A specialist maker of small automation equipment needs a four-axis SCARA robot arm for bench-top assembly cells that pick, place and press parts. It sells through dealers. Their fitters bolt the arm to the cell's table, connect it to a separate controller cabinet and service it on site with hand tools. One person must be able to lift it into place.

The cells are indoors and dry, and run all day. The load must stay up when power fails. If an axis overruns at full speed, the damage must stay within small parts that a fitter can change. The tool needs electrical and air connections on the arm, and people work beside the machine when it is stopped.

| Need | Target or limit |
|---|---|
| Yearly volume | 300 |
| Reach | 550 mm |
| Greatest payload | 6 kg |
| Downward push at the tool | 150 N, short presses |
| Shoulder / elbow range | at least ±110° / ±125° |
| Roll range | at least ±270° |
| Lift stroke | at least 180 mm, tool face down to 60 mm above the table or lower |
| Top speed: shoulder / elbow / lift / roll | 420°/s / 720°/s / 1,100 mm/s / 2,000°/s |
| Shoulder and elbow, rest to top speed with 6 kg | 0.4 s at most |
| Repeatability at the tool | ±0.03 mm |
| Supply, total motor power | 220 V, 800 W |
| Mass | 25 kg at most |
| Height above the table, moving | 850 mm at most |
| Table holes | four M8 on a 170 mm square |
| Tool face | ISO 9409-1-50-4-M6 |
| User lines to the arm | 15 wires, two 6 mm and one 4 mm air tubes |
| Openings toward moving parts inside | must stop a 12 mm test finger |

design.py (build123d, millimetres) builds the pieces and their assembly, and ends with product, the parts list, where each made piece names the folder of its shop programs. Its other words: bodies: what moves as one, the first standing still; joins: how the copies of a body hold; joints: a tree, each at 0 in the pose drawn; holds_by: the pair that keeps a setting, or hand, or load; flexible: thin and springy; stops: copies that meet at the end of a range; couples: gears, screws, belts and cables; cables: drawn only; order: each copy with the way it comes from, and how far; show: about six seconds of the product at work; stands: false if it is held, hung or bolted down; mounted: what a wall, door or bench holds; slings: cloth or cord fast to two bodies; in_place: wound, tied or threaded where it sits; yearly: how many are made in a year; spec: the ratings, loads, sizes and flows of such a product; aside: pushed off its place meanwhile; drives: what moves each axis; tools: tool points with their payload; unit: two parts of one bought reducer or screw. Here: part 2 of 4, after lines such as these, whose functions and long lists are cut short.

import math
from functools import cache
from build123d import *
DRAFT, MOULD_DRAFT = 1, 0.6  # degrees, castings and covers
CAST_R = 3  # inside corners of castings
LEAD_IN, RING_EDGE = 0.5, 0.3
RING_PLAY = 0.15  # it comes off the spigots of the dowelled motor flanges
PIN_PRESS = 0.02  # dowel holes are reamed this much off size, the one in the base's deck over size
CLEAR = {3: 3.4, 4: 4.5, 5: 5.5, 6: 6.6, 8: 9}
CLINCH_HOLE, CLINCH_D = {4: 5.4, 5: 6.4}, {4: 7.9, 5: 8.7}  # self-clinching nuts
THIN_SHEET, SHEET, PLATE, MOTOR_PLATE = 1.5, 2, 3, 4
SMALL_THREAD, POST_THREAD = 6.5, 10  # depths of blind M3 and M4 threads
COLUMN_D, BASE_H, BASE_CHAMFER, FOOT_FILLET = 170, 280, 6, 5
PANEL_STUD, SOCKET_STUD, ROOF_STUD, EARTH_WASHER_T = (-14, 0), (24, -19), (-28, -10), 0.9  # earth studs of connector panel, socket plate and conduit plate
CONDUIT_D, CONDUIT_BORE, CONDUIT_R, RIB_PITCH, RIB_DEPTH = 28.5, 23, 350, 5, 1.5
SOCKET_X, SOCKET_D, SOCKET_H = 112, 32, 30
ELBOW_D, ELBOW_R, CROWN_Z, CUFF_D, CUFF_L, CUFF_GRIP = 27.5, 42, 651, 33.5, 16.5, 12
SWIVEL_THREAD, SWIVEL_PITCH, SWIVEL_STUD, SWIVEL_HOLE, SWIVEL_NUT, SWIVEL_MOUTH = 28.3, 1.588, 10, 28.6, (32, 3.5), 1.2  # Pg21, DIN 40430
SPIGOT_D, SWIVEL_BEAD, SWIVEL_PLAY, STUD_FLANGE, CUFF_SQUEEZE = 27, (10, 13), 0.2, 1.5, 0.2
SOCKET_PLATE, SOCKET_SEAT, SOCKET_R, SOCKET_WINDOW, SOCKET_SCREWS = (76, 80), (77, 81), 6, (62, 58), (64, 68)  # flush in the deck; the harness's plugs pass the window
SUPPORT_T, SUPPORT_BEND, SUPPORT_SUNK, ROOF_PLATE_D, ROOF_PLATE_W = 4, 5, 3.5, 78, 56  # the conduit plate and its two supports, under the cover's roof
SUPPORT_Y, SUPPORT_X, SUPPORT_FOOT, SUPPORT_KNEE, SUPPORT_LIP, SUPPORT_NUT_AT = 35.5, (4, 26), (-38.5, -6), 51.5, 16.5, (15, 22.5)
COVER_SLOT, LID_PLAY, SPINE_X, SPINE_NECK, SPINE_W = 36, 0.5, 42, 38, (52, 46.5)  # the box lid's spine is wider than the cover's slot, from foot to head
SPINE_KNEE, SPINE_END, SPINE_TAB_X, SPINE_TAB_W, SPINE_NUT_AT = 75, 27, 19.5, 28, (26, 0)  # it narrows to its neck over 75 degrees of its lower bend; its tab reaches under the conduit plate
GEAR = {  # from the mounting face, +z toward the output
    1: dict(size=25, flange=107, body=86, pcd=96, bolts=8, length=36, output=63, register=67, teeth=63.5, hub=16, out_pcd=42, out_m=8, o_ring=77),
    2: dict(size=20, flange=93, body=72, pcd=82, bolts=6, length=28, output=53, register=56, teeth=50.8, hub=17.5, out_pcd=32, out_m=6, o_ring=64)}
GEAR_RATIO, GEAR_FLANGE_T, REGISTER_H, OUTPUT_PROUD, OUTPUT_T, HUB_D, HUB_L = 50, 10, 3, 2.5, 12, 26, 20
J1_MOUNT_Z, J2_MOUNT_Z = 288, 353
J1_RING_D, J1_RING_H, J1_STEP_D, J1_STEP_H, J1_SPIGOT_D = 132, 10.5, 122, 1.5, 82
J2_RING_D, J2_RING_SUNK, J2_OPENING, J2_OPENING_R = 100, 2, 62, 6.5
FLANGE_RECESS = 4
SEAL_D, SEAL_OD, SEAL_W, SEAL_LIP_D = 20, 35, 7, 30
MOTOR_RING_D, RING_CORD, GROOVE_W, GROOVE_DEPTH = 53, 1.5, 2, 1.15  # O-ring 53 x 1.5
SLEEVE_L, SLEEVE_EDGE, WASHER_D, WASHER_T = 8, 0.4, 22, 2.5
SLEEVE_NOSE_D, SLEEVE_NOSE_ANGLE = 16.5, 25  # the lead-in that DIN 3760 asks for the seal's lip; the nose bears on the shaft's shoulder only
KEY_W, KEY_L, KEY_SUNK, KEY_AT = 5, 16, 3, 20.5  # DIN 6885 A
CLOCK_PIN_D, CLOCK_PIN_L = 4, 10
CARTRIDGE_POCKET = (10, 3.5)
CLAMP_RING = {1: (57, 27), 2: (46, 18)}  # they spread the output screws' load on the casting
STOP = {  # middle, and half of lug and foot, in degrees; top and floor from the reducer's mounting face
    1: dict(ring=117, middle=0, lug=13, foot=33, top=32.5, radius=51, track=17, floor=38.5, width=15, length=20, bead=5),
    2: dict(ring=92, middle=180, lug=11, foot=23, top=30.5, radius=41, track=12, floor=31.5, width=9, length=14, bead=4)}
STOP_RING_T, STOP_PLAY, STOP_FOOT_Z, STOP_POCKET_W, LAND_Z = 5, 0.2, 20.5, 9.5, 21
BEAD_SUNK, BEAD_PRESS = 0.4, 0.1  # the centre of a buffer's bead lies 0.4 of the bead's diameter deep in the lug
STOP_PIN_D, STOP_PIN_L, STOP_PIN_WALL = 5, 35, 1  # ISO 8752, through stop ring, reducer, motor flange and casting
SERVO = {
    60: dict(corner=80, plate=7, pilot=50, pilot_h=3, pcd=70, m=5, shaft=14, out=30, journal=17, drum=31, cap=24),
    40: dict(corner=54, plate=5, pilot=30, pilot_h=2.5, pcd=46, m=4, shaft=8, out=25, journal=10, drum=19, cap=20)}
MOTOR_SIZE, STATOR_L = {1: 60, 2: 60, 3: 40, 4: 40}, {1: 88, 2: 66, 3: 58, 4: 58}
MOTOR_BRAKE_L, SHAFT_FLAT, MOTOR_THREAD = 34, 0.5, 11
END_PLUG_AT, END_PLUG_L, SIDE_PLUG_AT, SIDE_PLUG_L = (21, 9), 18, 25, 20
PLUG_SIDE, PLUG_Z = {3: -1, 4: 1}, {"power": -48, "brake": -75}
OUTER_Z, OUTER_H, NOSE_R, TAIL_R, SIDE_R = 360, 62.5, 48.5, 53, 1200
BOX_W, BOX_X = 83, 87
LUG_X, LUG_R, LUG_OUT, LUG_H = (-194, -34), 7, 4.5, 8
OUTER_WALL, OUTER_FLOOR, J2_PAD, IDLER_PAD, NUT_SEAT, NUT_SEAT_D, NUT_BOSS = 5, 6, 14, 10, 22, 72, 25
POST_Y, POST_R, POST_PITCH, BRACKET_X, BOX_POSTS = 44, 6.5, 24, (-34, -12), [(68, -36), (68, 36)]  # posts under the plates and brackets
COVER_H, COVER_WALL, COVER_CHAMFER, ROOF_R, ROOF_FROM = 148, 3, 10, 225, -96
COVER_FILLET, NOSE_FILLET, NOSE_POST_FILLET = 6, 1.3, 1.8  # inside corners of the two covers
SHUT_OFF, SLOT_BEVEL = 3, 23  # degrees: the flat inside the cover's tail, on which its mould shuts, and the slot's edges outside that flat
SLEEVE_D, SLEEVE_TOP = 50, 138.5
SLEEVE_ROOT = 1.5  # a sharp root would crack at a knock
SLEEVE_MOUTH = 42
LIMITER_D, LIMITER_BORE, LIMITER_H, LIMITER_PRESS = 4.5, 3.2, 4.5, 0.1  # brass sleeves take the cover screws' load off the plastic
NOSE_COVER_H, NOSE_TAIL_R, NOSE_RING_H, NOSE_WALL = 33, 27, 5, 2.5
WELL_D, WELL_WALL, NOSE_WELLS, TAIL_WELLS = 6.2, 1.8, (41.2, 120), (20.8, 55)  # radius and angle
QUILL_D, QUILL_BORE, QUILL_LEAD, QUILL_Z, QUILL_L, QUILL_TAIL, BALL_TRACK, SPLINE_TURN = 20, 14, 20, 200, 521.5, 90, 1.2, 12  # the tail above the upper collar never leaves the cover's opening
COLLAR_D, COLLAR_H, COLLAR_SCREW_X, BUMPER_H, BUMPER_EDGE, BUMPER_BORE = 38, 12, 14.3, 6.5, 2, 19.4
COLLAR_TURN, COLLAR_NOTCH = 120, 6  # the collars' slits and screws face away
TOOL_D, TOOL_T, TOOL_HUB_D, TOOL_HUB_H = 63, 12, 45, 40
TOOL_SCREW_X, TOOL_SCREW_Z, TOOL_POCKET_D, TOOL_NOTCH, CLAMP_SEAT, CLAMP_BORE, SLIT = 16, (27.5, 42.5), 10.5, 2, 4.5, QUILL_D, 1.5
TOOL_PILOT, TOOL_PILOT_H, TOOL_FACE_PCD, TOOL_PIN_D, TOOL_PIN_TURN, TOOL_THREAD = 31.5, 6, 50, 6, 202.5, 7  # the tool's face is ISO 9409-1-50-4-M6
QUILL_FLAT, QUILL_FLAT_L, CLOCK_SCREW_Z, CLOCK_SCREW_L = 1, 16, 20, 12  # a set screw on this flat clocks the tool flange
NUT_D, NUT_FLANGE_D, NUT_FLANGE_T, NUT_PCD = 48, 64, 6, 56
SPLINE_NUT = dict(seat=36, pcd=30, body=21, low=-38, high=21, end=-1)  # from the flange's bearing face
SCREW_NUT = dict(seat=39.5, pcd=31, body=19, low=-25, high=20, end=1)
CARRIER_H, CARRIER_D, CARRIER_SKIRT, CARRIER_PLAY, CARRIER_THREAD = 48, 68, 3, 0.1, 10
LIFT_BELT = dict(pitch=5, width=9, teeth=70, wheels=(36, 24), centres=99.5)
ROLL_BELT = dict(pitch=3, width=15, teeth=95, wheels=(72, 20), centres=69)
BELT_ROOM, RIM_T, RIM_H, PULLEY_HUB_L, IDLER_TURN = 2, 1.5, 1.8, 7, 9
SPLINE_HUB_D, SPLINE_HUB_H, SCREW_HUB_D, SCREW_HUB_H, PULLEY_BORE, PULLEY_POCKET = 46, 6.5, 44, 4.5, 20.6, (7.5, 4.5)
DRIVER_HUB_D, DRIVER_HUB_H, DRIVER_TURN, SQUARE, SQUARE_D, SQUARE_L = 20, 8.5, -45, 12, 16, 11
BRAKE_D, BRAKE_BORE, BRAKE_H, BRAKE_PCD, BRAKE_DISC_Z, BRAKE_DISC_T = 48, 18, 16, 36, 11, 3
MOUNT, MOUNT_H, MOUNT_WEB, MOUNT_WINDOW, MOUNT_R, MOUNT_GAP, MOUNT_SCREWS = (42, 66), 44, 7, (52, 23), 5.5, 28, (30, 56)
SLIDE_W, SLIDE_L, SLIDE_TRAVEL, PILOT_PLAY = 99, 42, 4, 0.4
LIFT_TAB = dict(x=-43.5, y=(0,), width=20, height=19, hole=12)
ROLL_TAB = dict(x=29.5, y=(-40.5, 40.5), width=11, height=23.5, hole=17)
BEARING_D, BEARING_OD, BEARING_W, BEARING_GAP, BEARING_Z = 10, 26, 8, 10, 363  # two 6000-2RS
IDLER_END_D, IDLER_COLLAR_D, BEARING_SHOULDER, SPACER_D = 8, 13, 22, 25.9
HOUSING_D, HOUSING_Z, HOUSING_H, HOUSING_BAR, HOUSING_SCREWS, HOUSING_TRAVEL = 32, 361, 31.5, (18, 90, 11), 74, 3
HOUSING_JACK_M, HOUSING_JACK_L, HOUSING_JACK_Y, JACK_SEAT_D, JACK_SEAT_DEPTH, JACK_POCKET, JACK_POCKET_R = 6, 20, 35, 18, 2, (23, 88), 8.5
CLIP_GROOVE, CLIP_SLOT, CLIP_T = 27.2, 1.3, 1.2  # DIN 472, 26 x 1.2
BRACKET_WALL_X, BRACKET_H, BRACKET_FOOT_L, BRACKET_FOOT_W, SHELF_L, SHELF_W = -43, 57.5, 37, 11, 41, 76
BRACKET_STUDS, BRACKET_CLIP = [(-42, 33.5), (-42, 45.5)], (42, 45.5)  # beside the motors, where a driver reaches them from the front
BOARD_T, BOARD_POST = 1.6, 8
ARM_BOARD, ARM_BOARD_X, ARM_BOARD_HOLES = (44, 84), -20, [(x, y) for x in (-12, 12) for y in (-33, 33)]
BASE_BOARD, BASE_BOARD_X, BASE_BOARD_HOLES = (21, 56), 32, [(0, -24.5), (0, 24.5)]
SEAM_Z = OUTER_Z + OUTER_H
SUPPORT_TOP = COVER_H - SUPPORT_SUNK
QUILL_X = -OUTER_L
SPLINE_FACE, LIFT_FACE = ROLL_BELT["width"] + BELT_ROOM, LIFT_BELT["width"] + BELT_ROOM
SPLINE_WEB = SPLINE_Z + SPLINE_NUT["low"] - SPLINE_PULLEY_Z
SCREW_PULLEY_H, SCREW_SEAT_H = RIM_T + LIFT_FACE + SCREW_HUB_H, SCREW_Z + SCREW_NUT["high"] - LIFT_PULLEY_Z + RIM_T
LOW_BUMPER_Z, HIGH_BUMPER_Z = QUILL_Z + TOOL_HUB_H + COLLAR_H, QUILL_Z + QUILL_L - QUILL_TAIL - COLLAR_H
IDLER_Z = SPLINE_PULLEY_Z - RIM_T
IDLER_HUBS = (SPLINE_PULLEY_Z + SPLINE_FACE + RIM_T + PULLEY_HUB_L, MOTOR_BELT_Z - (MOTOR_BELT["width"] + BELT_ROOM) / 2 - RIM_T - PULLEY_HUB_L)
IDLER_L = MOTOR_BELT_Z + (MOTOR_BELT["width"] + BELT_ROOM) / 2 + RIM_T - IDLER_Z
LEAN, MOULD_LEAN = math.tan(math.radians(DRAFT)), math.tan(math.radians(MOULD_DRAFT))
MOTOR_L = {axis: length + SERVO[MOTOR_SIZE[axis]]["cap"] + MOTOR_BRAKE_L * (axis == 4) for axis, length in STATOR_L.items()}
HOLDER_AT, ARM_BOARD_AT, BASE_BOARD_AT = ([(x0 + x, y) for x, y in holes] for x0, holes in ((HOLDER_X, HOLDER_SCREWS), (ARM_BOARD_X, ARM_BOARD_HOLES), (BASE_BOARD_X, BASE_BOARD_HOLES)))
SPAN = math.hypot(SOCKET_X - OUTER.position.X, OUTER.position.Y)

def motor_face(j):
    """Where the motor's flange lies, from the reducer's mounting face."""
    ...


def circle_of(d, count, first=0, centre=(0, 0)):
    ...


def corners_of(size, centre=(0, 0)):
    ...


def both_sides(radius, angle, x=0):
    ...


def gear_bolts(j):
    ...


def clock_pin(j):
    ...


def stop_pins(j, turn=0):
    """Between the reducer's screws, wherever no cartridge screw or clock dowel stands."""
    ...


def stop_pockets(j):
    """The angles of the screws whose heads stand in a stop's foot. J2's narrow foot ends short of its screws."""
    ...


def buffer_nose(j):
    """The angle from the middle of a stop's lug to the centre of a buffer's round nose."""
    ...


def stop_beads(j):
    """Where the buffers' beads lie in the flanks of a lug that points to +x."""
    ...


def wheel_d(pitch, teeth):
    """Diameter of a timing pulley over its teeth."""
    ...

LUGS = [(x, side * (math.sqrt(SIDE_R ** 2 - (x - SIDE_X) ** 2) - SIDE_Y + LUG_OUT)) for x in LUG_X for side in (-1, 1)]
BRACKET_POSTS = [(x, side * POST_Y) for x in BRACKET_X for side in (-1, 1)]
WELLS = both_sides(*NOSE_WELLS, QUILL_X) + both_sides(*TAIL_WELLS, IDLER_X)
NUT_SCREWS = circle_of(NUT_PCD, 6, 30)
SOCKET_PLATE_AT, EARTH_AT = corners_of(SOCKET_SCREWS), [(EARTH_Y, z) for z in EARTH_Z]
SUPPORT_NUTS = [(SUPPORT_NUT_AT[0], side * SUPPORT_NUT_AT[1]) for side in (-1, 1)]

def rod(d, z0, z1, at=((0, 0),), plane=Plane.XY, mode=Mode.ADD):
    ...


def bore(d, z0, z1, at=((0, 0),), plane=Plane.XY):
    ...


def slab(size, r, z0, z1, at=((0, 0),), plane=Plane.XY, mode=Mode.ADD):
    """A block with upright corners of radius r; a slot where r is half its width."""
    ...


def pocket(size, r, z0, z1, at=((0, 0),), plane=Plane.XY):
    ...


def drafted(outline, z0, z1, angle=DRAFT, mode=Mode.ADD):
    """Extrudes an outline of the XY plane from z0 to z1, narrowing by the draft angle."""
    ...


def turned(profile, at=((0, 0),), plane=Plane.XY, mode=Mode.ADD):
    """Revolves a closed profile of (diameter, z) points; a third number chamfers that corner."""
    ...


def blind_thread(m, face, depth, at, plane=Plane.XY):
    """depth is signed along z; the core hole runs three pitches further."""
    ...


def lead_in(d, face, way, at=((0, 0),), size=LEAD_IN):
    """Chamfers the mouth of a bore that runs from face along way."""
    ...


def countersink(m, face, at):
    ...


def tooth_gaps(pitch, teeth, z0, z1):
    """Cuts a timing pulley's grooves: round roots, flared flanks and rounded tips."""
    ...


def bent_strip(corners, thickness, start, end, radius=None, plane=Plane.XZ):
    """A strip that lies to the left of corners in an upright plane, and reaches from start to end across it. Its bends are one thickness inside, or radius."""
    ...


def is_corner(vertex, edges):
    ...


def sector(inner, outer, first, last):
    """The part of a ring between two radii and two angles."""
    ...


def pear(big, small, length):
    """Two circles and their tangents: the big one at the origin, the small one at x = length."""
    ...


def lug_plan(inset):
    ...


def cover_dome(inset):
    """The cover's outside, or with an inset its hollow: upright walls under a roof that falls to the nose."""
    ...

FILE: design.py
def taper(d, z0, z1, at, lean, mode=Mode.ADD):
    """A round boss or core pin that is d across at z0 and narrows toward z1."""
    turned([(0, z0), (d, z0), (d - 2 * lean * abs(z1 - z0), z1), (0, z1)], at, mode=mode)


@cache
def cover_outside():
    with BuildPart() as cover:
        add(cover_dome(0))
        taper(SLEEVE_D + 1, SLEEVE_TOP - 75, SLEEVE_TOP, [(QUILL_X, 0)], MOULD_LEAN)
        fillet(cover.edges(Select.NEW), SLEEVE_ROOT)
        drafted(lug_plan(0), 0, LUG_H)
        taper(WELL_D + 0.1, LUG_H, LIMITER_H, LUGS, LEAN, Mode.SUBTRACT)
        add(slot_mouth(), mode=Mode.SUBTRACT)
    return cover.part


def slot_width(z):
    return COVER_SLOT + 2 * (COVER_H - z) * MOULD_LEAN


def tail_flat(z):
    """Where the flat inside the tail lies at a height. It leans in from the slot's outer corners on the rim."""
    return math.sqrt(TAIL_R ** 2 - (slot_width(0) / 2) ** 2) - z * math.tan(math.radians(SHUT_OFF))


@cache
def slot_mouth():
    """The slot's bevelled part outside the flat, which the mould's cavity fills."""
    flare = TAIL_R * math.tan(math.radians(SLOT_BEVEL))
    with BuildPart() as mouth:
        for z in (-1, COVER_H + 1):
            x, y = tail_flat(z), slot_width(z) / 2
            with BuildSketch(Plane.XY.offset(z)):
                Polygon((x, -y), (x + TAIL_R, -y - flare), (x + TAIL_R, y + flare), (x, y), align=None)
        loft(ruled=True)
    return mouth.part


@cache
def cover_inside():
    """All that the mould's core fills. The slot down the tail lets the cover lift off past the conduit, with the arm straight."""
    slot_w = slot_width(0)
    with BuildPart() as room:
        add(cover_dome(COVER_WALL))
        split(bisect_by=Plane.YZ.offset(tail_flat(0)).rotated((0, -SHUT_OFF, 0)), keep=Keep.BOTTOM)
        taper(SLEEVE_D + 1 - 2 * COVER_WALL, SLEEVE_TOP - 75, SLEEVE_TOP - COVER_WALL, [(QUILL_X, 0)], MOULD_LEAN)
        taper(SLEEVE_MOUTH, SLEEVE_TOP - COVER_WALL, SLEEVE_TOP, [(QUILL_X, 0)], LEAN)
        with BuildSketch() as slot:
            Circle(slot_w / 2)
            Rectangle(BOX_X, slot_w, align=(Align.MIN, Align.CENTER))
        drafted(slot.sketch, 0, COVER_H + 1, MOULD_DRAFT)
        rod(LIMITER_D - LIMITER_PRESS, 0, LIMITER_H, LUGS)
    return room.part


def make_cover():
    with BuildPart() as cover:
        add(cover_outside())
        add(cover_inside(), mode=Mode.SUBTRACT)
    return cover.part


NOSE_COVER_R = NOSE_R - OUTER_H * LEAN
NOSE_WELL_AT = [(x - QUILL_X, y) for x, y in WELLS]


@cache
def nose_cover_outside():
    with BuildPart() as cover:
        drafted(pear(NOSE_COVER_R, NOSE_TAIL_R, ROLL_BELT["centres"]), 0, -NOSE_COVER_H, MOULD_DRAFT)
        fillet(cover.edges().group_by(Axis.Z)[0], 1.5)
        taper(SLEEVE_D, -NOSE_COVER_H, -NOSE_COVER_H - NOSE_RING_H, [(0, 0)], LEAN)
        taper(WELL_D + 0.6, -NOSE_COVER_H, -LIMITER_H, NOSE_WELL_AT, MOULD_LEAN, Mode.SUBTRACT)
    return cover.part


@cache
def nose_cover_inside():
    """All that the mould's core fills."""
    depth, post = NOSE_COVER_H - NOSE_WALL, WELL_D + 2 * WELL_WALL
    with BuildPart() as room:
        with BuildSketch() as mouth:
            add(pear(NOSE_COVER_R - NOSE_WALL, NOSE_TAIL_R - NOSE_WALL, ROLL_BELT["centres"]))
            for (x, y), centre in zip(NOSE_WELL_AT, (0, 0, ROLL_BELT["centres"], ROLL_BELT["centres"])):
                with Locations(Pos(x, y) * Rot(0, 0, math.degrees(math.atan2(y, x - centre))) * Pos(post / 2, 0)):
                    SlotCenterToCenter(post, post, mode=Mode.SUBTRACT)
            fillet([v for v in mouth.vertices() if is_corner(v, mouth.edges())], NOSE_POST_FILLET)
        drafted(mouth.sketch, 0, -depth, MOULD_DRAFT)
        fillet(room.edges().group_by(Axis.Z)[0], NOSE_FILLET)
        taper(SLEEVE_D - 2 * NOSE_WALL, -depth, -depth - NOSE_RING_H, [(0, 0)], LEAN)
        taper(SLEEVE_MOUTH, -depth - NOSE_RING_H, -NOSE_COVER_H - NOSE_RING_H, [(0, 0)], LEAN)
        rod(LIMITER_D - LIMITER_PRESS, -LIMITER_H, 0, NOSE_WELL_AT)
    return room.part


def make_nose_cover():
    with BuildPart() as cover:
        add(nose_cover_outside())
        add(nose_cover_inside(), mode=Mode.SUBTRACT)
    return cover.part


# ---- Conduit
def conduit_plane(s):
    """The section that lies s along the conduit from its elbow end; the origin is on J2 at the crown's height."""
    straight = SPAN - CONDUIT_R - (ELBOW_R + CUFF_L - CUFF_GRIP)
    turn = max(s - straight, 0) / CONDUIT_R
    x = SPAN - CONDUIT_R + min(s - straight, 0) + CONDUIT_R * math.sin(turn)
    return Plane((x, 0, CONDUIT_R * (math.cos(turn) - 1)), x_dir=(0, 1, 0), z_dir=(math.cos(turn), 0, -math.sin(turn)))


CONDUIT_L = SPAN - CONDUIT_R - (ELBOW_R + CUFF_L - CUFF_GRIP) + CONDUIT_R * math.pi / 2


def make_conduit():
    ribs = round(CONDUIT_L / RIB_PITCH)
    wave = [(0.3, CONDUIT_D), (0.38, CONDUIT_D - 2 * RIB_DEPTH), (0.62, CONDUIT_D - 2 * RIB_DEPTH), (0.7, CONDUIT_D)]
    stations = [(0, CONDUIT_D), *[((k + part) * CONDUIT_L / ribs, d) for k in range(ribs) for part, d in wave], (CONDUIT_L, CONDUIT_D)]
    with BuildPart() as conduit:
        add(Solid.make_loft([Wire.make_circle(d / 2, conduit_plane(s)) for s, d in stations], ruled=True), clean=False)
        add(Solid.make_loft([Wire.make_circle(CONDUIT_BORE / 2, conduit_plane(-1 + (CONDUIT_L + 2) * k / 30)) for k in range(31)], ruled=True), clean=False, mode=Mode.SUBTRACT)
    return conduit.part


def cuff_bore(floor, mouth):
    """From the mouth in: it grips the conduit's ribs, and its claw ring catches in the second groove."""
    d, claw = CONDUIT_D - CUFF_SQUEEZE, floor + 1.5 * RIB_PITCH
    return [(d, mouth), (d, claw + 0.5), (d - 1.4, claw), (d - 1.4, claw - 0.6), (d, claw - 0.6), (d, floor), (CONDUIT_BORE, floor)]


def swivel_spigot(play, z0, z1):
    """A swivel's spigot with its retaining bead, or with play the bore that it turns in."""
    d, low, high = SPIGOT_D + play, SWIVEL_BEAD[0] - play / 2, SWIVEL_BEAD[1] + play / 2
    return [(d, z0), (d, low), (d + 2, low), (d + 2, high), (d, high), (d, z1)]


def swivel_stud(seat):
    """The leads leave it over a flared mouth."""
    return [(CONDUIT_BORE, seat - SWIVEL_STUD, SWIVEL_MOUTH), (SWIVEL_THREAD, seat - SWIVEL_STUD, LEAD_IN), (SWIVEL_THREAD, seat)]


def make_socket_stud():
    with BuildPart() as stud:
        turned([*swivel_stud(0), (SOCKET_D, 0), (SOCKET_D, STUD_FLANGE), *swivel_spigot(0, STUD_FLANGE, 17), (CONDUIT_BORE, 17)])
    return stud.part


def make_conduit_socket():
    """It turns on its stud, as the conduit's arch follows the shoulder."""
    floor, foot = CROWN_Z - CONDUIT_R - BASE_H, STUD_FLANGE + SWIVEL_PLAY / 2
    with BuildPart() as socket:
        turned([(SOCKET_D, foot), (SOCKET_D, SOCKET_H, LEAD_IN), *cuff_bore(floor, SOCKET_H), (CONDUIT_BORE, 17.1), *swivel_spigot(SWIVEL_PLAY, foot, 17.1)[::-1]])
    return socket.part


def make_swivel_socket():
    with BuildPart() as socket:
        turned([*swivel_stud(-SUPPORT_SUNK), (SOCKET_D, -SUPPORT_SUNK), (SOCKET_D, SOCKET_H, LEAD_IN), *swivel_spigot(SWIVEL_PLAY, 5.9, SOCKET_H)[::-1], (CONDUIT_BORE, 5.9)])
    return socket.part

def make_swivel_elbow():
    crown = CROWN_Z - SEAM_Z - COVER_H
    cuff = Plane((ELBOW_R, 0, crown), z_dir=(1, 0, 0))
    with BuildPart() as elbow:
        turned([(CONDUIT_BORE, 6), *swivel_spigot(0, 6, SOCKET_H + 0.1), (ELBOW_D, SOCKET_H + 0.1), (ELBOW_D, crown - ELBOW_R), (CONDUIT_BORE, crown - ELBOW_R)])
        with BuildSketch(Plane.XY.offset(crown - ELBOW_R)):
            Circle(ELBOW_D / 2)
            Circle(CONDUIT_BORE / 2, mode=Mode.SUBTRACT)
        revolve(axis=Axis((ELBOW_R, 0, crown - ELBOW_R), (0, 1, 0)), revolution_arc=90)
        turned([(CONDUIT_BORE, 0), (CUFF_D, 0, LEAD_IN), (CUFF_D, CUFF_L, LEAD_IN), *cuff_bore(CUFF_L - CUFF_GRIP, CUFF_L)], plane=cuff)
    return elbow.part


def make_socket_plate():
    with BuildPart() as plate:
        slab(SOCKET_PLATE, SOCKET_R, -SUPPORT_T, 0)
        bore(SWIVEL_HOLE, -SUPPORT_T, 0)
        countersink(4, 0, SOCKET_PLATE_AT)
        bore(4, -SUPPORT_T, 0, [SOCKET_STUD])
    return plate.part


SUPPORT_H, SUPPORT_HEM = SUPPORT_TOP - SUPPORT_T, SHEET + SUPPORT_T + SUPPORT_BEND + SOCKET_R
SPINE_FOOT, SPINE_HEAD = SUPPORT_T + SUPPORT_BEND, SUPPORT_H - SUPPORT_T - SUPPORT_BEND


def conduit_plate_plan():
    with BuildSketch() as plan:
        Circle(ROOF_PLATE_D / 2)
        Rectangle(ROOF_PLATE_D + 1, ROOF_PLATE_W, mode=Mode.INTERSECT)
        fillet([v for v in plan.vertices() if abs(v.Y) > 1], SOCKET_R)
    return plan.sketch


def make_conduit_plate():
    """It carries the swivel, and laps under the slot in the cover's roof. z = 0 is its underside."""
    with BuildPart() as plate:
        extrude(conduit_plate_plan(), amount=SUPPORT_T, dir=(0, 0, 1))
        bore(SWIVEL_HOLE, 0, SUPPORT_T)
        bore(4, 0, SUPPORT_T, [ROOF_STUD])
        countersink(4, SUPPORT_T, [*SUPPORT_NUTS, SPINE_NUT_AT])
    return plate.part


def box_lid_plan():
    with BuildSketch() as plan:
        Rectangle(BOX_X, BOX_W + 1, align=(Align.MIN, Align.CENTER))
        Circle(TAIL_R + LID_PLAY, mode=Mode.SUBTRACT)
    return plan.sketch


def knee_relief(share):
    """A section of what is cut from one side of the spine, that share of the way from its foot to its neck."""
    bend = Pos(SPINE_X + SUPPORT_BEND, 0, SPINE_FOOT) * Rot(0, -share * SPINE_KNEE, 0)
    with BuildSketch(Plane(bend)) as section:
        with Locations((-SUPPORT_BEND - SUPPORT_T / 2, (SPINE_W[0] + share * (SPINE_NECK - SPINE_W[0])) / 2)):
            Rectangle(2 * SUPPORT_T, SPINE_NECK, align=(Align.CENTER, Align.MIN))
    return section.sketch


def make_box_lid():
    """It comes off while the harness stays. Its spine laps behind the slot down the cover's tail, and props the conduit plate."""
    foot, head = SPINE_W[0] / 2, SPINE_W[1] / 2
    half = [(foot, 0), (foot, SPINE_FOOT), (head, SPINE_HEAD), (head, SUPPORT_H)]
    with BuildPart() as relief:
        loft([knee_relief(k / 4) for k in range(5)])
        extrude(knee_relief(1), amount=BOX_X, dir=(1, 0, 0))
    with BuildPart() as lid:
        bent_strip([(BOX_X, SUPPORT_T), (SPINE_X, SUPPORT_T), (SPINE_X, SUPPORT_H), (SPINE_TAB_X, SUPPORT_H)], SUPPORT_T, -foot, foot, SUPPORT_BEND)
        with BuildSketch(Plane.YZ):
            Polygon(*half, *[(-y, z) for y, z in half[::-1]], align=None)
        extrude(amount=BOX_X, mode=Mode.INTERSECT)
        add([relief.part, relief.part.mirror(Plane.XZ)], mode=Mode.SUBTRACT)
        pocket((2 * SPINE_END, SPINE_TAB_W), 0, SPINE_HEAD, SUPPORT_H, [(0, side * SPINE_TAB_W) for side in (-1, 1)])
        extrude(box_lid_plan(), amount=SUPPORT_T, dir=(0, 0, 1))
        countersink(4, SUPPORT_T, BOX_POSTS)
        bore(CLINCH_HOLE[4], SUPPORT_H - SUPPORT_T, SUPPORT_H, [SPINE_NUT_AT])
    return lid.part


def conduit_support(side):
    """It stands on the cable bracket's foot, passes under the board, and rises beside the J2 motor."""
    toe, foot, (front, rear) = POST_Y + BRACKET_FOOT_W / 2, SHEET + SUPPORT_T, SUPPORT_X
    with BuildPart() as support:
        bent_strip([(toe, foot), (SUPPORT_Y, foot), (SUPPORT_Y, SUPPORT_H), (SUPPORT_LIP, SUPPORT_H)], SUPPORT_T, SUPPORT_FOOT[0], rear, SUPPORT_BEND, Plane.YZ)
        pocket((2 * COVER_H, 2 * COVER_H), SOCKET_R, -toe, 0, [(front - COVER_H, SUPPORT_KNEE + COVER_H), (SUPPORT_FOOT[1] + COVER_H, SUPPORT_HEM - COVER_H)], Plane.XZ)
        fillet(support.edges().filter_by(Axis.Z).group_by(Axis.Y)[0], SOCKET_R)
        bore(CLEAR[4], 0, foot, [(x, POST_Y) for x in BRACKET_X])
        bore(CLINCH_HOLE[4], SUPPORT_H - SUPPORT_T, SUPPORT_H, [SUPPORT_NUT_AT])
        if side < 0:
            mirror(about=Plane.XZ, mode=Mode.REPLACE)
    return support.part


def make_left_conduit_support():
    return conduit_support(-1)


def make_right_conduit_support():
    return conduit_support(1)


# ---- Quill
def make_quill():
    start = LOW_BUMPER_Z + BUMPER_H - 1.5 - QUILL_Z
    with BuildPart() as turn:
        with BuildLine():
            Helix(QUILL_LEAD, QUILL_LEAD, QUILL_D / 2 + 0.2)
        with BuildSketch(Plane.XZ):
            with Locations((QUILL_D / 2 + 0.2, 0)):
                Circle(BALL_TRACK + 0.1)
        sweep(is_frenet=True)
    with BuildPart() as quill:
        turned([(QUILL_BORE, 0), (QUILL_D - 0.02, 0, LEAD_IN), (QUILL_D - 0.02, QUILL_L, LEAD_IN), (QUILL_BORE, QUILL_L)])  # h7
        for k in range(18):
            add(Pos(0, 0, start + k * QUILL_LEAD) * turn.part, clean=False, mode=Mode.SUBTRACT)
        with Locations(Rot(0, 0, SPLINE_TURN)):
            with PolarLocations(QUILL_D / 2 + 0.2, 3):
                Cylinder(BALL_TRACK - 0.2, QUILL_L, align=(Align.CENTER, Align.CENTER, Align.MIN), mode=Mode.SUBTRACT)
        pocket((2 * QUILL_FLAT, QUILL_D), 0, 0, QUILL_FLAT_L, [(-QUILL_D / 2, 0)])
    return quill.part


def clamp_cuts(m, x, heights, pocket_d, top, notch):
    """A slit toward +x, and screws across it whose heads lie on the -y side."""
    at = [(x, z) for z in heights]
    pocket((TOOL_D / 2 + 1, SLIT), 0, 0, top, [(TOOL_D / 4 + 0.5, 0)])
    pocket((pocket_d + notch, pocket_d), pocket_d / 2, CLAMP_SEAT, TOOL_D / 2, [(x + notch / 2, z) for z in heights], Plane.XZ)
    bore(CLEAR[m], 0, CLAMP_SEAT, at, Plane.XZ)
    bore(m, -TOOL_D / 2, 0, at, Plane.XZ)


COLLAR_PROFILE = [(COLLAR_D, 0, LEAD_IN), (COLLAR_D, COLLAR_H, LEAD_IN), (CLAMP_BORE, COLLAR_H, LEAD_IN), (CLAMP_BORE, 0, LEAD_IN)]


def make_stop_collar():
    with BuildPart() as collar:
        turned(COLLAR_PROFILE)
        clamp_cuts(4, COLLAR_SCREW_X, [COLLAR_H / 2], PULLEY_POCKET[0], COLLAR_H, COLLAR_NOTCH)
    return collar.part


BUMPER_OUTSIDE = [(COLLAR_D, 0), (COLLAR_D - 0.15, BUMPER_H, BUMPER_EDGE)]
BUMPER_INSIDE = [(BUMPER_BORE, BUMPER_H, BUMPER_EDGE), (BUMPER_BORE, 0)]


def make_bumper():
    with BuildPart() as bumper:
        turned(BUMPER_OUTSIDE + BUMPER_INSIDE)
    return bumper.part


TOOL_H = TOOL_T + TOOL_HUB_H
TOOL_OUTSIDE = [(TOOL_D, 0, LEAD_IN), (TOOL_D, TOOL_T, LEAD_IN), (TOOL_HUB_D, TOOL_T), (TOOL_HUB_D, TOOL_H, 1)]
TOOL_INSIDE = [(CLAMP_BORE, TOOL_H, LEAD_IN), (CLAMP_BORE, TOOL_T), (QUILL_BORE, TOOL_T), (QUILL_BORE, 0)]
TOOL_THREADS, TOOL_PIN = circle_of(TOOL_FACE_PCD, 4, TOOL_PIN_TURN + 45), circle_of(TOOL_FACE_PCD, 1, TOOL_PIN_TURN)


def make_tool_flange():
    with BuildPart() as flange:
        turned(TOOL_OUTSIDE + TOOL_INSIDE)
        bore(TOOL_PILOT, 0, TOOL_PILOT_H)
        lead_in(TOOL_PILOT, 0, 1)
        blind_thread(6, 0, TOOL_THREAD, TOOL_THREADS)
        bore(TOOL_PIN_D, 0, TOOL_THREAD, TOOL_PIN)
        bore(5, -TOOL_HUB_D / 2, 0, [(0, CLOCK_SCREW_Z)], Plane.YZ)
        clamp_cuts(5, TOOL_SCREW_X, TOOL_SCREW_Z, TOOL_POCKET_D, TOOL_H, TOOL_NOTCH)
    return flange.part


# ---- J1 and J2: flanges, sleeves, washers and stops
RING_SEAT = {1: BASE_H - J1_MOUNT_Z, 2: J2_MOUNT_Z - OUTER_Z - J2_RING_SUNK}


def flange_outside(j):
    """From the motor's face to the rim of the ring that shows between the links."""
    low, seat = motor_face(j), RING_SEAT[j]
    if j == 1:
        spigot, top = J1_SPIGOT_D - RING_PLAY, seat + J1_RING_H
        return [(spigot, low, LEAD_IN), (spigot, seat), (J1_RING_D, seat, LEAD_IN), (J1_RING_D, top, LEAD_IN), (J1_STEP_D, top), (J1_STEP_D, top + J1_STEP_H)]
    boss, ring = SERVO[60]["corner"], J2_RING_D - RING_PLAY
    return [(boss, low, LEAD_IN), (boss, seat), (ring, seat, LEAD_IN), (ring, FLANGE_RECESS, LEAD_IN)]


def flange_inside(j):
    """From the rim down: the reducer's recess and register, the grease room, the seal's bore and the motor's pilot."""
    gear, low, step = GEAR[j], motor_face(j), REGISTER_H + 0.5
    lip, room, pilot = low + step + SEAL_W + 0.3, gear["register"] - 10, SERVO[60]["pilot"]
    return [(gear["flange"] + 1, FLANGE_RECESS), (gear["flange"] + 1, 0), (gear["register"], 0, LEAD_IN), (gear["register"], -step), (room, -step), (room, lip + 2),
            (SEAL_LIP_D, lip + 2), (SEAL_LIP_D, lip), (SEAL_OD, lip), (SEAL_OD, low + step, LEAD_IN), (pilot, low + step), (pilot, low, LEAD_IN)]


def make_motor_flange(j):
    low, seat, motor = motor_face(j), RING_SEAT[j], SERVO[60]
    with BuildPart() as flange:
        turned(flange_outside(j) + flange_inside(j))
        if j == 2:
            with BuildSketch(Plane.XY.offset(low)):
                Circle(J2_RING_D / 2)
                Rectangle(60, 60, mode=Mode.SUBTRACT)
            extrude(amount=seat - low, mode=Mode.SUBTRACT)
        outer = MOTOR_RING_D + 2 * GROOVE_W
        turned([(MOTOR_RING_D, low), (outer, low), (outer, low + GROOVE_DEPTH), (MOTOR_RING_D, low + GROOVE_DEPTH)], mode=Mode.SUBTRACT)
        blind_thread(motor["m"], low, MOTOR_THREAD, circle_of(motor["pcd"], 4, 45))
        bore(CLEAR[5], seat, 0, gear_bolts(j) + circle_of(GEAR[j]["pcd"], 2))
        bore(CARTRIDGE_POCKET[0], seat, seat + CARTRIDGE_POCKET[1], circle_of(GEAR[j]["pcd"], 2))
        bore(CLOCK_PIN_D - PIN_PRESS, seat, 0, clock_pin(j))
        bore(STOP_PIN_D, seat, 0, stop_pins(j))
    return flange.part


def make_j1_motor_flange():
    return make_motor_flange(1)


def make_j2_motor_flange():
    return make_motor_flange(2)


def make_ring(d, hole, height, edge=0):
    with BuildPart() as ring:
        rod(d, 0, height)
        if edge:
            chamfer(ring.edges().filter_by(GeomType.CIRCLE), edge)
        bore(hole, 0, height)
        if edge and hole > 10:
            lead_in(hole, height, -1, size=edge)
    return ring.part


def sleeve_profile(stock=0):
    d, hole, nose = SEAL_D + stock, SERVO[60]["shaft"] - stock, (SEAL_D + stock - SLEEVE_NOSE_D) / 2 / math.tan(math.radians(SLEEVE_NOSE_ANGLE))
    return [(SLEEVE_NOSE_D, 0), (d, nose), (d, SLEEVE_L, SLEEVE_EDGE + stock / 2), (hole, SLEEVE_L), (hole, 0, SLEEVE_EDGE + stock / 2)]


def make_shaft_sleeve():
    with BuildPart() as sleeve:
        turned(sleeve_profile())
    return sleeve.part


def make_generator_washer():
    return make_ring(WASHER_D, CLEAR[5], WASHER_T, RING_EDGE)


def clamp_ring(j):
    with BuildPart() as ring:
        rod(CLAMP_RING[j][0], 0, SHEET)
        bore(CLAMP_RING[j][1], 0, SHEET)
        bore(CLEAR[GEAR[j]["out_m"]], 0, SHEET, circle_of(GEAR[j]["out_pcd"], 8))
    return ring.part


def make_j1_clamp_ring():
    return clamp_ring(1)


def make_j2_clamp_ring():
    return clamp_ring(2)


def stop_profile(j):
    ring, hole, top = STOP[j]["ring"], GEAR[j]["body"] + STOP_PLAY, STOP[j]["top"]
    return [(ring, GEAR_FLANGE_T, LEAD_IN), (ring, top), (hole, top), (hole, GEAR_FLANGE_T, LEAD_IN)]


def stop_ring(j):
    """It is piloted on the reducer's body and lies under all its screws; spring pins take a crash's torque on to the casting. Its lug points to +x."""
    stop, seat = STOP[j], GEAR_FLANGE_T + STOP_RING_T
    with BuildPart() as ring:
        turned(stop_profile(j))
        for half, floor in ((stop["foot"], seat), (stop["lug"], STOP_FOOT_Z)):
            extrude(Pos(0, 0, floor) * sector(GEAR[j]["body"] / 4, stop["ring"], half, 360 - half), amount=stop["top"], dir=(0, 0, 1), mode=Mode.SUBTRACT)
        bore(CLEAR[5], GEAR_FLANGE_T, seat, gear_bolts(j))
        bore(STOP_PIN_D, GEAR_FLANGE_T, seat, stop_pins(j, -stop["middle"]))
        for angle in stop_pockets(j):
            turned_to_screw = Plane(Rot(0, 0, angle))
            pocket((2 * STOP_POCKET_W, STOP_POCKET_W), STOP_POCKET_W / 2, seat, STOP_FOOT_Z, [((GEAR[j]["pcd"] - STOP_POCKET_W) / 2, 0)], turned_to_screw)
        bore(stop["bead"], STOP_FOOT_Z, stop["top"], stop_beads(j))
    return ring.part


def make_j1_stop_ring():
    return stop_ring(1)


def make_j2_stop_ring():
    return stop_ring(2)


def buffer_plan(j):
    stop = STOP[j]
    with BuildSketch() as plan:
        add(sector(stop["radius"] - stop["width"] / 2, stop["radius"] + stop["width"] / 2, stop["lug"], buffer_nose(j)))
        with Locations(both_sides(stop["radius"], buffer_nose(j))[1]):
            Circle(stop["width"] / 2)
        with Locations(stop_beads(j)[1]):
            Circle((stop["bead"] + BEAD_PRESS) / 2)
    return plan.sketch


def stop_buffer(j):
    """An acetal pad that a crash crushes, with room above it to swell, and that is then changed. Turned over, it fits the lug's other flank."""
    with BuildPart() as buffer:
        extrude(buffer_plan(j), amount=STOP[j]["top"] - STOP_FOOT_Z, dir=(0, 0, 1))
    return buffer.part


def make_j1_stop_buffer():
    return stop_buffer(1)


def make_j2_stop_buffer():
    return stop_buffer(2)


# ---- Lift and roll drives
CARRIER_FOOT_Z, CARRIER_SEAT_D = NUT_FLANGE_T - CARRIER_SKIRT, NUT_FLANGE_D + CARRIER_PLAY
CARRIER_PROFILE = [(CARRIER_D, CARRIER_FOOT_Z, LEAD_IN), (CARRIER_D, CARRIER_H, LEAD_IN), (NUT_D, CARRIER_H, LEAD_IN), (NUT_D, NUT_FLANGE_T), (CARRIER_SEAT_D, NUT_FLANGE_T), (CARRIER_SEAT_D, CARRIER_FOOT_Z, LEAD_IN)]


def make_nut_carrier():
    """Its open side passes the quill, so that it goes between the two nuts while both stay on their shaft. It stands on the spline nut's flange."""
    with BuildPart() as carrier:
        turned(CARRIER_PROFILE)
        pocket((CARRIER_D / 2, PULLEY_BORE), 0, 0, CARRIER_H, [(-CARRIER_D / 4, 0)])
        blind_thread(4, NUT_FLANGE_T, CARRIER_THREAD, NUT_SCREWS)
        blind_thread(4, CARRIER_H, -CARRIER_THREAD, NUT_SCREWS)
    return carrier.part


SPLINE_WHEEL, SCREW_WHEEL, DRIVER_WHEEL = wheel_d(3, ROLL_BELT["wheels"][0]), *[wheel_d(5, teeth) for teeth in LIFT_BELT["wheels"]]
SPLINE_PULLEY_H, DRIVER_H = SPLINE_FACE + SPLINE_HUB_H, LIFT_FACE + RIM_T + DRIVER_HUB_H
SPLINE_PULLEY_OUTSIDE = [(SPLINE_WHEEL, 0), (SPLINE_WHEEL, SPLINE_FACE), (SPLINE_HUB_D, SPLINE_FACE), (SPLINE_HUB_D, SPLINE_PULLEY_H, LEAD_IN)]
SPLINE_PULLEY_INSIDE = [(SPLINE_NUT["seat"], SPLINE_PULLEY_H, LEAD_IN), (SPLINE_NUT["seat"], SPLINE_WEB), (PULLEY_BORE, SPLINE_WEB), (PULLEY_BORE, 0)]
SCREW_PULLEY_OUTSIDE = [(SCREW_WHEEL + 2 * RIM_H, 0), (SCREW_WHEEL + 2 * RIM_H, RIM_T), (SCREW_WHEEL, RIM_T), (SCREW_WHEEL, RIM_T + LIFT_FACE),
                        (SCREW_HUB_D, RIM_T + LIFT_FACE), (SCREW_HUB_D, SCREW_PULLEY_H, LEAD_IN)]
SCREW_PULLEY_INSIDE = [(PULLEY_BORE, SCREW_PULLEY_H), (PULLEY_BORE, SCREW_SEAT_H), (SCREW_NUT["seat"], SCREW_SEAT_H), (SCREW_NUT["seat"], 0, LEAD_IN)]
DRIVER_OUTSIDE = [(SQUARE_D, -SQUARE_L, LEAD_IN), (SQUARE_D, 0), (DRIVER_WHEEL, 0), (DRIVER_WHEEL, LIFT_FACE), (DRIVER_WHEEL + 2 * RIM_H, LIFT_FACE),
                  (DRIVER_WHEEL + 2 * RIM_H, LIFT_FACE + RIM_T), (DRIVER_HUB_D, LIFT_FACE + RIM_T), (DRIVER_HUB_D, DRIVER_H, LEAD_IN)]
DRIVER_SCREW_Z = DRIVER_H - DRIVER_HUB_H / 2
SET_SCREW_PLANES = (Plane.YZ, Plane((0, 0, 0), x_dir=(-1, 0, 0), z_dir=(0, 1, 0)))  # the first screw stands on the shaft's flat


def make_spline_pulley():
    screws = circle_of(SPLINE_NUT["pcd"], 4, 45)
    with BuildPart() as pulley:
        turned(SPLINE_PULLEY_OUTSIDE + SPLINE_PULLEY_INSIDE)
        tooth_gaps(3, ROLL_BELT["wheels"][0], 0, SPLINE_FACE)
        bore(CLEAR[4], 0, SPLINE_WEB, screws)
        bore(PULLEY_POCKET[0], 0, PULLEY_POCKET[1], screws)
    return pulley.part


def make_screw_pulley():
    screws = circle_of(SCREW_NUT["pcd"], 4, 45)
    with BuildPart() as pulley:
        turned(SCREW_PULLEY_OUTSIDE + SCREW_PULLEY_INSIDE)
        tooth_gaps(5, LIFT_BELT["wheels"][0], RIM_T, RIM_T + LIFT_FACE)
        bore(CLEAR[4], SCREW_SEAT_H, SCREW_PULLEY_H, screws)
        bore(PULLEY_POCKET[0], SCREW_PULLEY_H - PULLEY_POCKET[1], SCREW_PULLEY_H, screws)
    return pulley.part


def make_lift_motor_pulley():
    """Its square end drives the brake's disc."""
    with BuildPart() as pulley:
        turned(DRIVER_OUTSIDE + [(SERVO[40]["shaft"], DRIVER_H, LEAD_IN), (SERVO[40]["shaft"], -SQUARE_L)])
        tooth_gaps(5, LIFT_BELT["wheels"][1], 0, LIFT_FACE)
        with BuildSketch():
            Circle(SQUARE_D)
            Rectangle(SQUARE, SQUARE, mode=Mode.SUBTRACT)
        extrude(amount=-SQUARE_L, mode=Mode.SUBTRACT)
        for plane in SET_SCREW_PLANES:
            bore(4, 0, DRIVER_HUB_D / 2, [(0, DRIVER_SCREW_Z)], plane)
    return pulley.part


IDLER_STEPS = [z - IDLER_Z for z in (BEARING_Z, BEARING_Z + BEARING_W, BEARING_Z + BEARING_W + BEARING_GAP, IDLER_HUBS[1])]
IDLER_FLATS = [(BEARING_D, IDLER_HUBS[0] - IDLER_Z - PULLEY_HUB_L, IDLER_HUBS[0] - IDLER_Z - 1), (IDLER_END_D, IDLER_STEPS[3] + 1, IDLER_STEPS[3] + PULLEY_HUB_L)]


def idler_profile(stock=0):
    """The pinion's end, which its belt bends, is as thick as the bearing's seat and has no shoulder."""
    low, high, seat = BEARING_D - 0.02 + stock, IDLER_END_D - 0.02, BEARING_D + 0.01 + stock  # seats k5
    a, b, c, d = IDLER_STEPS
    return [(low, 0, LEAD_IN + stock / 2), (low, a), (seat, a), (seat, b), (IDLER_COLLAR_D, b), (IDLER_COLLAR_D, c), (seat, c), (seat, d, 0.3), (high, d), (high, IDLER_L, LEAD_IN)]


def make_countershaft():
    with BuildPart() as shaft:
        turned([(0, 0), *idler_profile(), (0, IDLER_L)])
        for d, z0, z1 in IDLER_FLATS:
            pocket((2, d), 0, z0, z1, [(d / 2 - SHAFT_FLAT + 1, 0)])
    return shaft.part


HOUSING_LIP, HOUSING_BAR_Z, HOUSING_BLEND = BEARING_Z - HOUSING_Z, OUTER_Z + IDLER_PAD - HOUSING_Z, 4.5
CLIP_Z = HOUSING_LIP + 2 * BEARING_W + BEARING_GAP
HOUSING_BAR_TOP = HOUSING_BAR_Z + HOUSING_BAR[2]
JACK_SEATS = [(JACK_SEAT_DEPTH - (HOUSING_BAR[0] + JACK_SEAT_D) / 2, side * HOUSING_JACK_Y) for side in (-1, 1)]


def housing_plan():
    with BuildSketch() as plan:
        Circle(HOUSING_D / 2)
        SlotOverall(HOUSING_BAR[1], HOUSING_BAR[0], rotation=90)
        fillet([v for v in plan.vertices() if 1 < abs(v.Y) < HOUSING_D / 2], HOUSING_BLEND)
    return plan.sketch


def make_bearing_housing():
    """Two upright jack screws, turned from above, wedge it along its slots with their cone heads to tension the spline belt."""
    with BuildPart() as housing:
        rod(HOUSING_D, 0, HOUSING_H)
        extrude(Pos(0, 0, HOUSING_BAR_Z) * housing_plan(), amount=HOUSING_BAR[2], dir=(0, 0, 1))
        bore(BEARING_SHOULDER, 0, HOUSING_LIP)
        bore(BEARING_OD, HOUSING_LIP, HOUSING_H)
        lead_in(BEARING_OD, HOUSING_H, -1)
        bore(CLIP_GROOVE, CLIP_Z, CLIP_Z + CLIP_SLOT)
        pocket((CLEAR[5] + HOUSING_TRAVEL, CLEAR[5]), CLEAR[5] / 2, 0, HOUSING_H, circle_of(HOUSING_SCREWS, 2, 90))
        turned([(0, HOUSING_BAR_TOP), (JACK_SEAT_D, HOUSING_BAR_TOP), (0, HOUSING_BAR_TOP - JACK_SEAT_D / 2)], JACK_SEATS, mode=Mode.SUBTRACT)
    return housing.part


def make_bearing_spacer():
    return make_ring(SPACER_D, BEARING_SHOULDER, BEARING_GAP, RING_EDGE)


SLIDE_SLOTS, SMALL_MOTOR_SCREWS, BRAKE_SCREWS = corners_of((POST_PITCH, 2 * POST_Y)), circle_of(SERVO[40]["pcd"], 4, 45), circle_of(BRAKE_PCD, 3, 90)


def sliding_plate(tab):
    """A slotted plate with upright tabs for its tension screws, which set the belt while the plate is loose."""
    x = tab["x"]
    corners = [(math.copysign(SLIDE_L / 2, x), 0), (x, 0), (x, tab["height"])]
    slab((SLIDE_L, SLIDE_W), CAST_R, 0, MOTOR_PLATE)
    for y in tab["y"]:
        bent_strip(corners if x > 0 else corners[::-1], MOTOR_PLATE, y - tab["width"] / 2, y + tab["width"] / 2)
        bore(4, x - MOTOR_PLATE, x + MOTOR_PLATE, [(y, tab["hole"])], Plane.YZ)
    pocket((CLEAR[4] + SLIDE_TRAVEL, CLEAR[4]), CLEAR[4] / 2, 0, MOTOR_PLATE, SLIDE_SLOTS)


def make_lift_plate():
    with BuildPart() as plate:
        sliding_plate(LIFT_TAB)
        bore(BRAKE_BORE, 0, MOTOR_PLATE)
        bore(CLEAR[3], 0, MOTOR_PLATE, BRAKE_SCREWS)
        bore(CLEAR[4], 0, MOTOR_PLATE, corners_of(MOUNT_SCREWS))
    return plate.part


def make_roll_plate():
    with BuildPart() as plate:
        sliding_plate(ROLL_TAB)
        bore(SERVO[40]["pilot"] + PILOT_PLAY, 0, MOTOR_PLATE)
        bore(4, 0, MOTOR_PLATE, SMALL_MOTOR_SCREWS)
    return plate.part


MOUNT_WINDOW_Z = MOUNT_H - MOUNT_WEB - MOUNT_WINDOW[1] / 2

def make_lift_motor_mount():
    """A bridge over the lift belt, which passes freely from rim to rim of its pulleys. Two bores H7 of one set-up centre the brake below and the motor above."""
    across = (-MOUNT[0] / 2, MOUNT[0] / 2)
    with BuildPart() as mount:
        slab(MOUNT, 0, 0, MOUNT_H)
        pocket(MOUNT_WINDOW, MOUNT_R, *across, [(0, MOUNT_WINDOW_Z)], Plane.YZ)
        pocket((MOUNT[0], MOUNT_GAP), 0, 0, MOUNT_WINDOW_Z)
        bore(BRAKE_D, 0, MOUNT_WINDOW_Z)
        lead_in(BRAKE_D, 0, 1)
        bore(SERVO[40]["pilot"], 0, MOUNT_H)
        lead_in(SERVO[40]["pilot"], MOUNT_H, -1)
        bore(4, MOUNT_H - MOUNT_WEB, MOUNT_H, SMALL_MOTOR_SCREWS)
        blind_thread(4, 0, POST_THREAD, corners_of(MOUNT_SCREWS))
    return mount.part


# ---- Cable bracket and boards
BRACKET_W, BRACKET_RELIEF = 2 * POST_Y + BRACKET_FOOT_W, 2.5 * SHEET
TENSION_AT = [(y, ROLL_TAB["hole"]) for y in ROLL_TAB["y"]]


def make_cable_bracket():
    wall = (BRACKET_WALL_X, BRACKET_WALL_X + SHEET)
    with BuildPart() as bracket:
        bent_strip([(BRACKET_WALL_X + SHELF_L, BRACKET_H), (BRACKET_WALL_X, BRACKET_H), (BRACKET_WALL_X, 0), (BRACKET_WALL_X + BRACKET_FOOT_L, 0)], SHEET, -BRACKET_W / 2, BRACKET_W / 2)
        pocket((2 * SHELF_L + 2, BRACKET_W - 2 * BRACKET_FOOT_W), 0, 0, BRACKET_RELIEF, [(BRACKET_WALL_X, 0)])
        pocket((2 * SHELF_L + 2, BRACKET_W - SHELF_W), 0, BRACKET_H - BRACKET_RELIEF, BRACKET_H, [(BRACKET_WALL_X, side * BRACKET_W / 2) for side in (-1, 1)])
        bore(CLEAR[4], 0, SHEET, BRACKET_POSTS)
        bore(CLEAR[3], BRACKET_H - SHEET, BRACKET_H, ARM_BOARD_AT)
        bore(CLEAR[4], *wall, TENSION_AT, Plane.YZ)
        bore(4, *wall, BRACKET_STUDS, Plane.YZ)
        bore(CLINCH_HOLE[5], *wall, [BRACKET_CLIP], Plane.YZ)
    return bracket.part


def make_board(size, holes):
    with BuildPart() as board:
        slab(size, 0, 0, BOARD_T)
        bore(3.2, 0, BOARD_T, holes)
    return board.part


def make_arm_board():
    return make_board(ARM_BOARD, ARM_BOARD_HOLES)


def make_battery_board():
    return make_board(BASE_BOARD, BASE_BOARD_HOLES)


# ---- Bought: servo motors. z = 0 is the flange's face, and the shaft points to +z.
def motor_body(size, z0, z1):
    """A length of the square frame, with a channel down each corner for a screw and its driver."""
    motor = SERVO[size]
    with BuildSketch(Plane.XY.offset(z0)) as section:
        Rectangle(size, size)
        with PolarLocations(motor["pcd"] / 2 + size / 2 - motor["m"], 4, 45):
            RectangleRounded(size, size / 2, motor["m"], mode=Mode.SUBTRACT)
    extrude(section.sketch, amount=z1 - z0, dir=(0, 0, 1))


def side_plug(z, side):
    slab((SIDE_PLUG_L, 2 * (SIDE_PLUG_AT - 20)), 0, z - 6, z + 6, [(0, side * SIDE_PLUG_AT)])


def make_stator(axis):
    size, length = MOTOR_SIZE[axis], STATOR_L[axis]
    motor = SERVO[size]
    with BuildPart() as stator:
        with BuildSketch():
            Rectangle(size, size)
            Circle(motor["corner"] / 2, mode=Mode.INTERSECT)
        extrude(amount=-motor["plate"])
        motor_body(size, -length, -motor["plate"])
        turned([(0, 0), (motor["pilot"] - 0.02, 0), (motor["pilot"] - 0.02, motor["pilot_h"], 0.3), (0, motor["pilot_h"])])
        if size == 40:
            side_plug(PLUG_Z["power"], PLUG_SIDE[axis])
        bore(CLEAR[motor["m"]], -motor["plate"], 0, circle_of(motor["pcd"], 4, 45))
        bore(motor["journal"] + 0.06, -length, motor["pilot_h"])
        bore(motor["drum"] + 1, -length + 10, -12)
    return stator.part


def make_rotor(axis):
    motor, length = SERVO[MOTOR_SIZE[axis]], STATOR_L[axis]
    shaft, journal, drum, out = motor["shaft"] - 0.02, motor["journal"], motor["drum"], motor["out"]
    shoulder = motor["pilot_h"]
    with BuildPart() as rotor:
        turned([(0, 1 - length), (journal, 1 - length), (journal, 10.1 - length), (drum, 10.1 - length), (drum, -12.1), (journal, -12.1),
                (journal, shoulder), (shaft, shoulder), (shaft, out, LEAD_IN), (0, out)])
        if MOTOR_SIZE[axis] == 60:
            pocket((KEY_W, KEY_L), KEY_W / 2, motor["shaft"] / 2 - KEY_SUNK, shaft, [(0, KEY_AT)], Plane.YZ)
            blind_thread(5, out, -12, [(0, 0)])
        else:
            pocket((2, shaft), 0, shoulder + 1, out, [(motor["shaft"] / 2 - SHAFT_FLAT + 1, 0)])
    return rotor.part


def make_motor_brake():
    with BuildPart() as brake:
        motor_body(40, -STATOR_L[4] - MOTOR_BRAKE_L, -STATOR_L[4])
        side_plug(PLUG_Z["brake"], PLUG_SIDE[4])
    return brake.part


def make_encoder(axis):
    size, end = MOTOR_SIZE[axis], -MOTOR_L[axis]
    with BuildPart() as encoder:
        motor_body(size, end, end + SERVO[size]["cap"])
        if size == 40:
            side_plug(end + SERVO[size]["cap"] / 2, PLUG_SIDE[axis])
        else:
            slab((12, 14), 2, end - END_PLUG_L, end, [(END_PLUG_AT[0], side * END_PLUG_AT[1]) for side in (-1, 1)])
    return encoder.part


# ---- Bought: strain wave reducers
def roller_race(d, z):
    """The vee of a crossed roller bearing, or the groove of a row of balls, on diameter d."""
    return [(d, z - 3), (d + 6, z), (d, z + 3)]


def make_circular_spline(j):
    gear = GEAR[j]
    top, bearing = gear["length"] - OUTPUT_PROUD, gear["length"] - OUTPUT_T
    groove = (gear["o_ring"], gear["o_ring"] + 2 * GROOVE_W)
    with BuildPart() as housing:
        turned([(gear["teeth"], -REGISTER_H), (gear["register"] - 0.02, -REGISTER_H, 0.3), (gear["register"] - 0.02, 0), (groove[0], 0), (groove[0], GROOVE_DEPTH),
                (groove[1], GROOVE_DEPTH), (groove[1], 0), (gear["flange"], 0, LEAD_IN), (gear["flange"], GEAR_FLANGE_T, LEAD_IN), (gear["body"], GEAR_FLANGE_T), (gear["body"], top, LEAD_IN),
                (gear["output"] + 0.04, top), *roller_race(gear["output"] + 0.04, bearing + 4.5)[::-1], (gear["output"] + 0.04, bearing),
                (gear["teeth"] + 3, bearing), (gear["teeth"] + 3, 8), (gear["teeth"], 8)])
        bore(CLEAR[5], 0, GEAR_FLANGE_T, gear_bolts(j))
        bore(5, 0, GEAR_FLANGE_T, circle_of(gear["pcd"], 2) + clock_pin(j))
        bore(STOP_PIN_D, 0, GEAR_FLANGE_T, stop_pins(j))
    return housing.part


def make_output_bearing(j):
    gear = GEAR[j]
    top, d = gear["length"], gear["output"] - 0.02
    with BuildPart() as output:
        turned([(0, top - OUTPUT_T), (d, top - OUTPUT_T), *roller_race(d, top - OUTPUT_T + 4.5), (d, top, 0.3), (0, top)])
        bore(gear["out_m"], top - 10.5, top, circle_of(gear["out_pcd"], 8))
    return output.part


def make_flexspline(j):
    gear = GEAR[j]
    d, floor = gear["teeth"] - 0.1, gear["length"] - OUTPUT_T
    with BuildPart() as cup:
        turned([(d - 1.6, -2), (d, -2), (d, floor - 1.5), (d - 10, floor - 1.5), (d - 10, floor), (20, floor), (20, floor - 3), (d - 14, floor - 3), (d - 14, floor - 2.3), (d - 1.6, floor - 2.3)])
    return cup.part


def make_wave_generator(j):
    gear, shaft = GEAR[j], SERVO[60]["shaft"]
    major, top = gear["teeth"] / 2 - 0.9, HUB_L - gear["hub"]
    with BuildPart() as generator:
        turned([(0, -gear["hub"]), (HUB_D, -gear["hub"], LEAD_IN), (HUB_D, top), (0, top)])
        with BuildSketch(Plane.XY.offset(-1.5)):
            Ellipse(major, major - gear["teeth"] / GEAR_RATIO)
        extrude(amount=9)
        bore(HUB_D + 4, top, 10)
        bore(shaft, -gear["hub"], top)
        pocket((shaft / 2, KEY_W + 0.02), 0, -gear["hub"], top, [(shaft / 4 + 2.3, 0)])
    return generator.part


# ---- Bought: the two nuts of the ball screw spline, each in its own bearing. z = 0 is the flange's bearing face.
def make_nut_ring(nut):
    low, d = -nut["body"], nut["seat"] + 0.04
    with BuildPart() as ring:
        turned([(d, low), (NUT_D - 0.02, low, LEAD_IN), (NUT_D - 0.02, 0), (NUT_FLANGE_D, 0), (NUT_FLANGE_D, NUT_FLANGE_T, LEAD_IN), (d, NUT_FLANGE_T), *roller_race(d, 0)[::-1], *roller_race(d, low + 6)[::-1]])
        bore(CLEAR[4], 0, NUT_FLANGE_T, NUT_SCREWS)
    return ring.part


def make_nut_body(nut):
    d, hole, face = nut["seat"] - 0.02, QUILL_D + 0.04, nut["high"] if nut["end"] > 0 else nut["low"]
    with BuildPart() as body:
        turned([(hole, nut["low"], LEAD_IN), (d, nut["low"], LEAD_IN), *roller_race(d, 6 - nut["body"]), *roller_race(d, 0), (d, nut["high"], LEAD_IN), (hole, nut["high"], LEAD_IN)])
        blind_thread(4, face, -nut["end"] * 8, circle_of(nut["pcd"], 4, 45))
        if nut is SPLINE_NUT:
            rod(2 * (BALL_TRACK - 0.22), nut["low"] + 5, nut["high"] - 5, circle_of(QUILL_D + 0.4, 3, SPLINE_TURN))
    return body.part


# ---- Bought: pulleys, belts and the lift brake
def make_pulley(belt, teeth, hub, hole=IDLER_END_D, nose=0):
    """Timing pulley with two rims. z = 0 is the middle of its teeth, and its hub points to +z; a nose bears on a bearing's inner ring."""
    d, face = wheel_d(belt["pitch"], teeth), (belt["width"] + BELT_ROOM) / 2
    rim, top = d + 2 * RIM_H, face + RIM_T + PULLEY_HUB_L
    with BuildPart() as pulley:
        turned([(0, -face - RIM_T), (rim, -face - RIM_T), (rim, -face), (d, -face), (d, face), (rim, face), (rim, face + RIM_T), (hub, face + RIM_T), (hub, top, 0.3), (0, top)])
        if nose:
            rod(IDLER_COLLAR_D, top, top + nose)
        bore(hole, -face - RIM_T, top + nose)
        tooth_gaps(belt["pitch"], teeth, -face, face)
        for plane in SET_SCREW_PLANES:
            bore(4, 0, hub / 2, [(0, pulley_screw_z(belt))], plane)
    return pulley.part


def pulley_screw_z(belt):
    return (belt["width"] + BELT_ROOM + PULLEY_HUB_L) / 2 + RIM_T
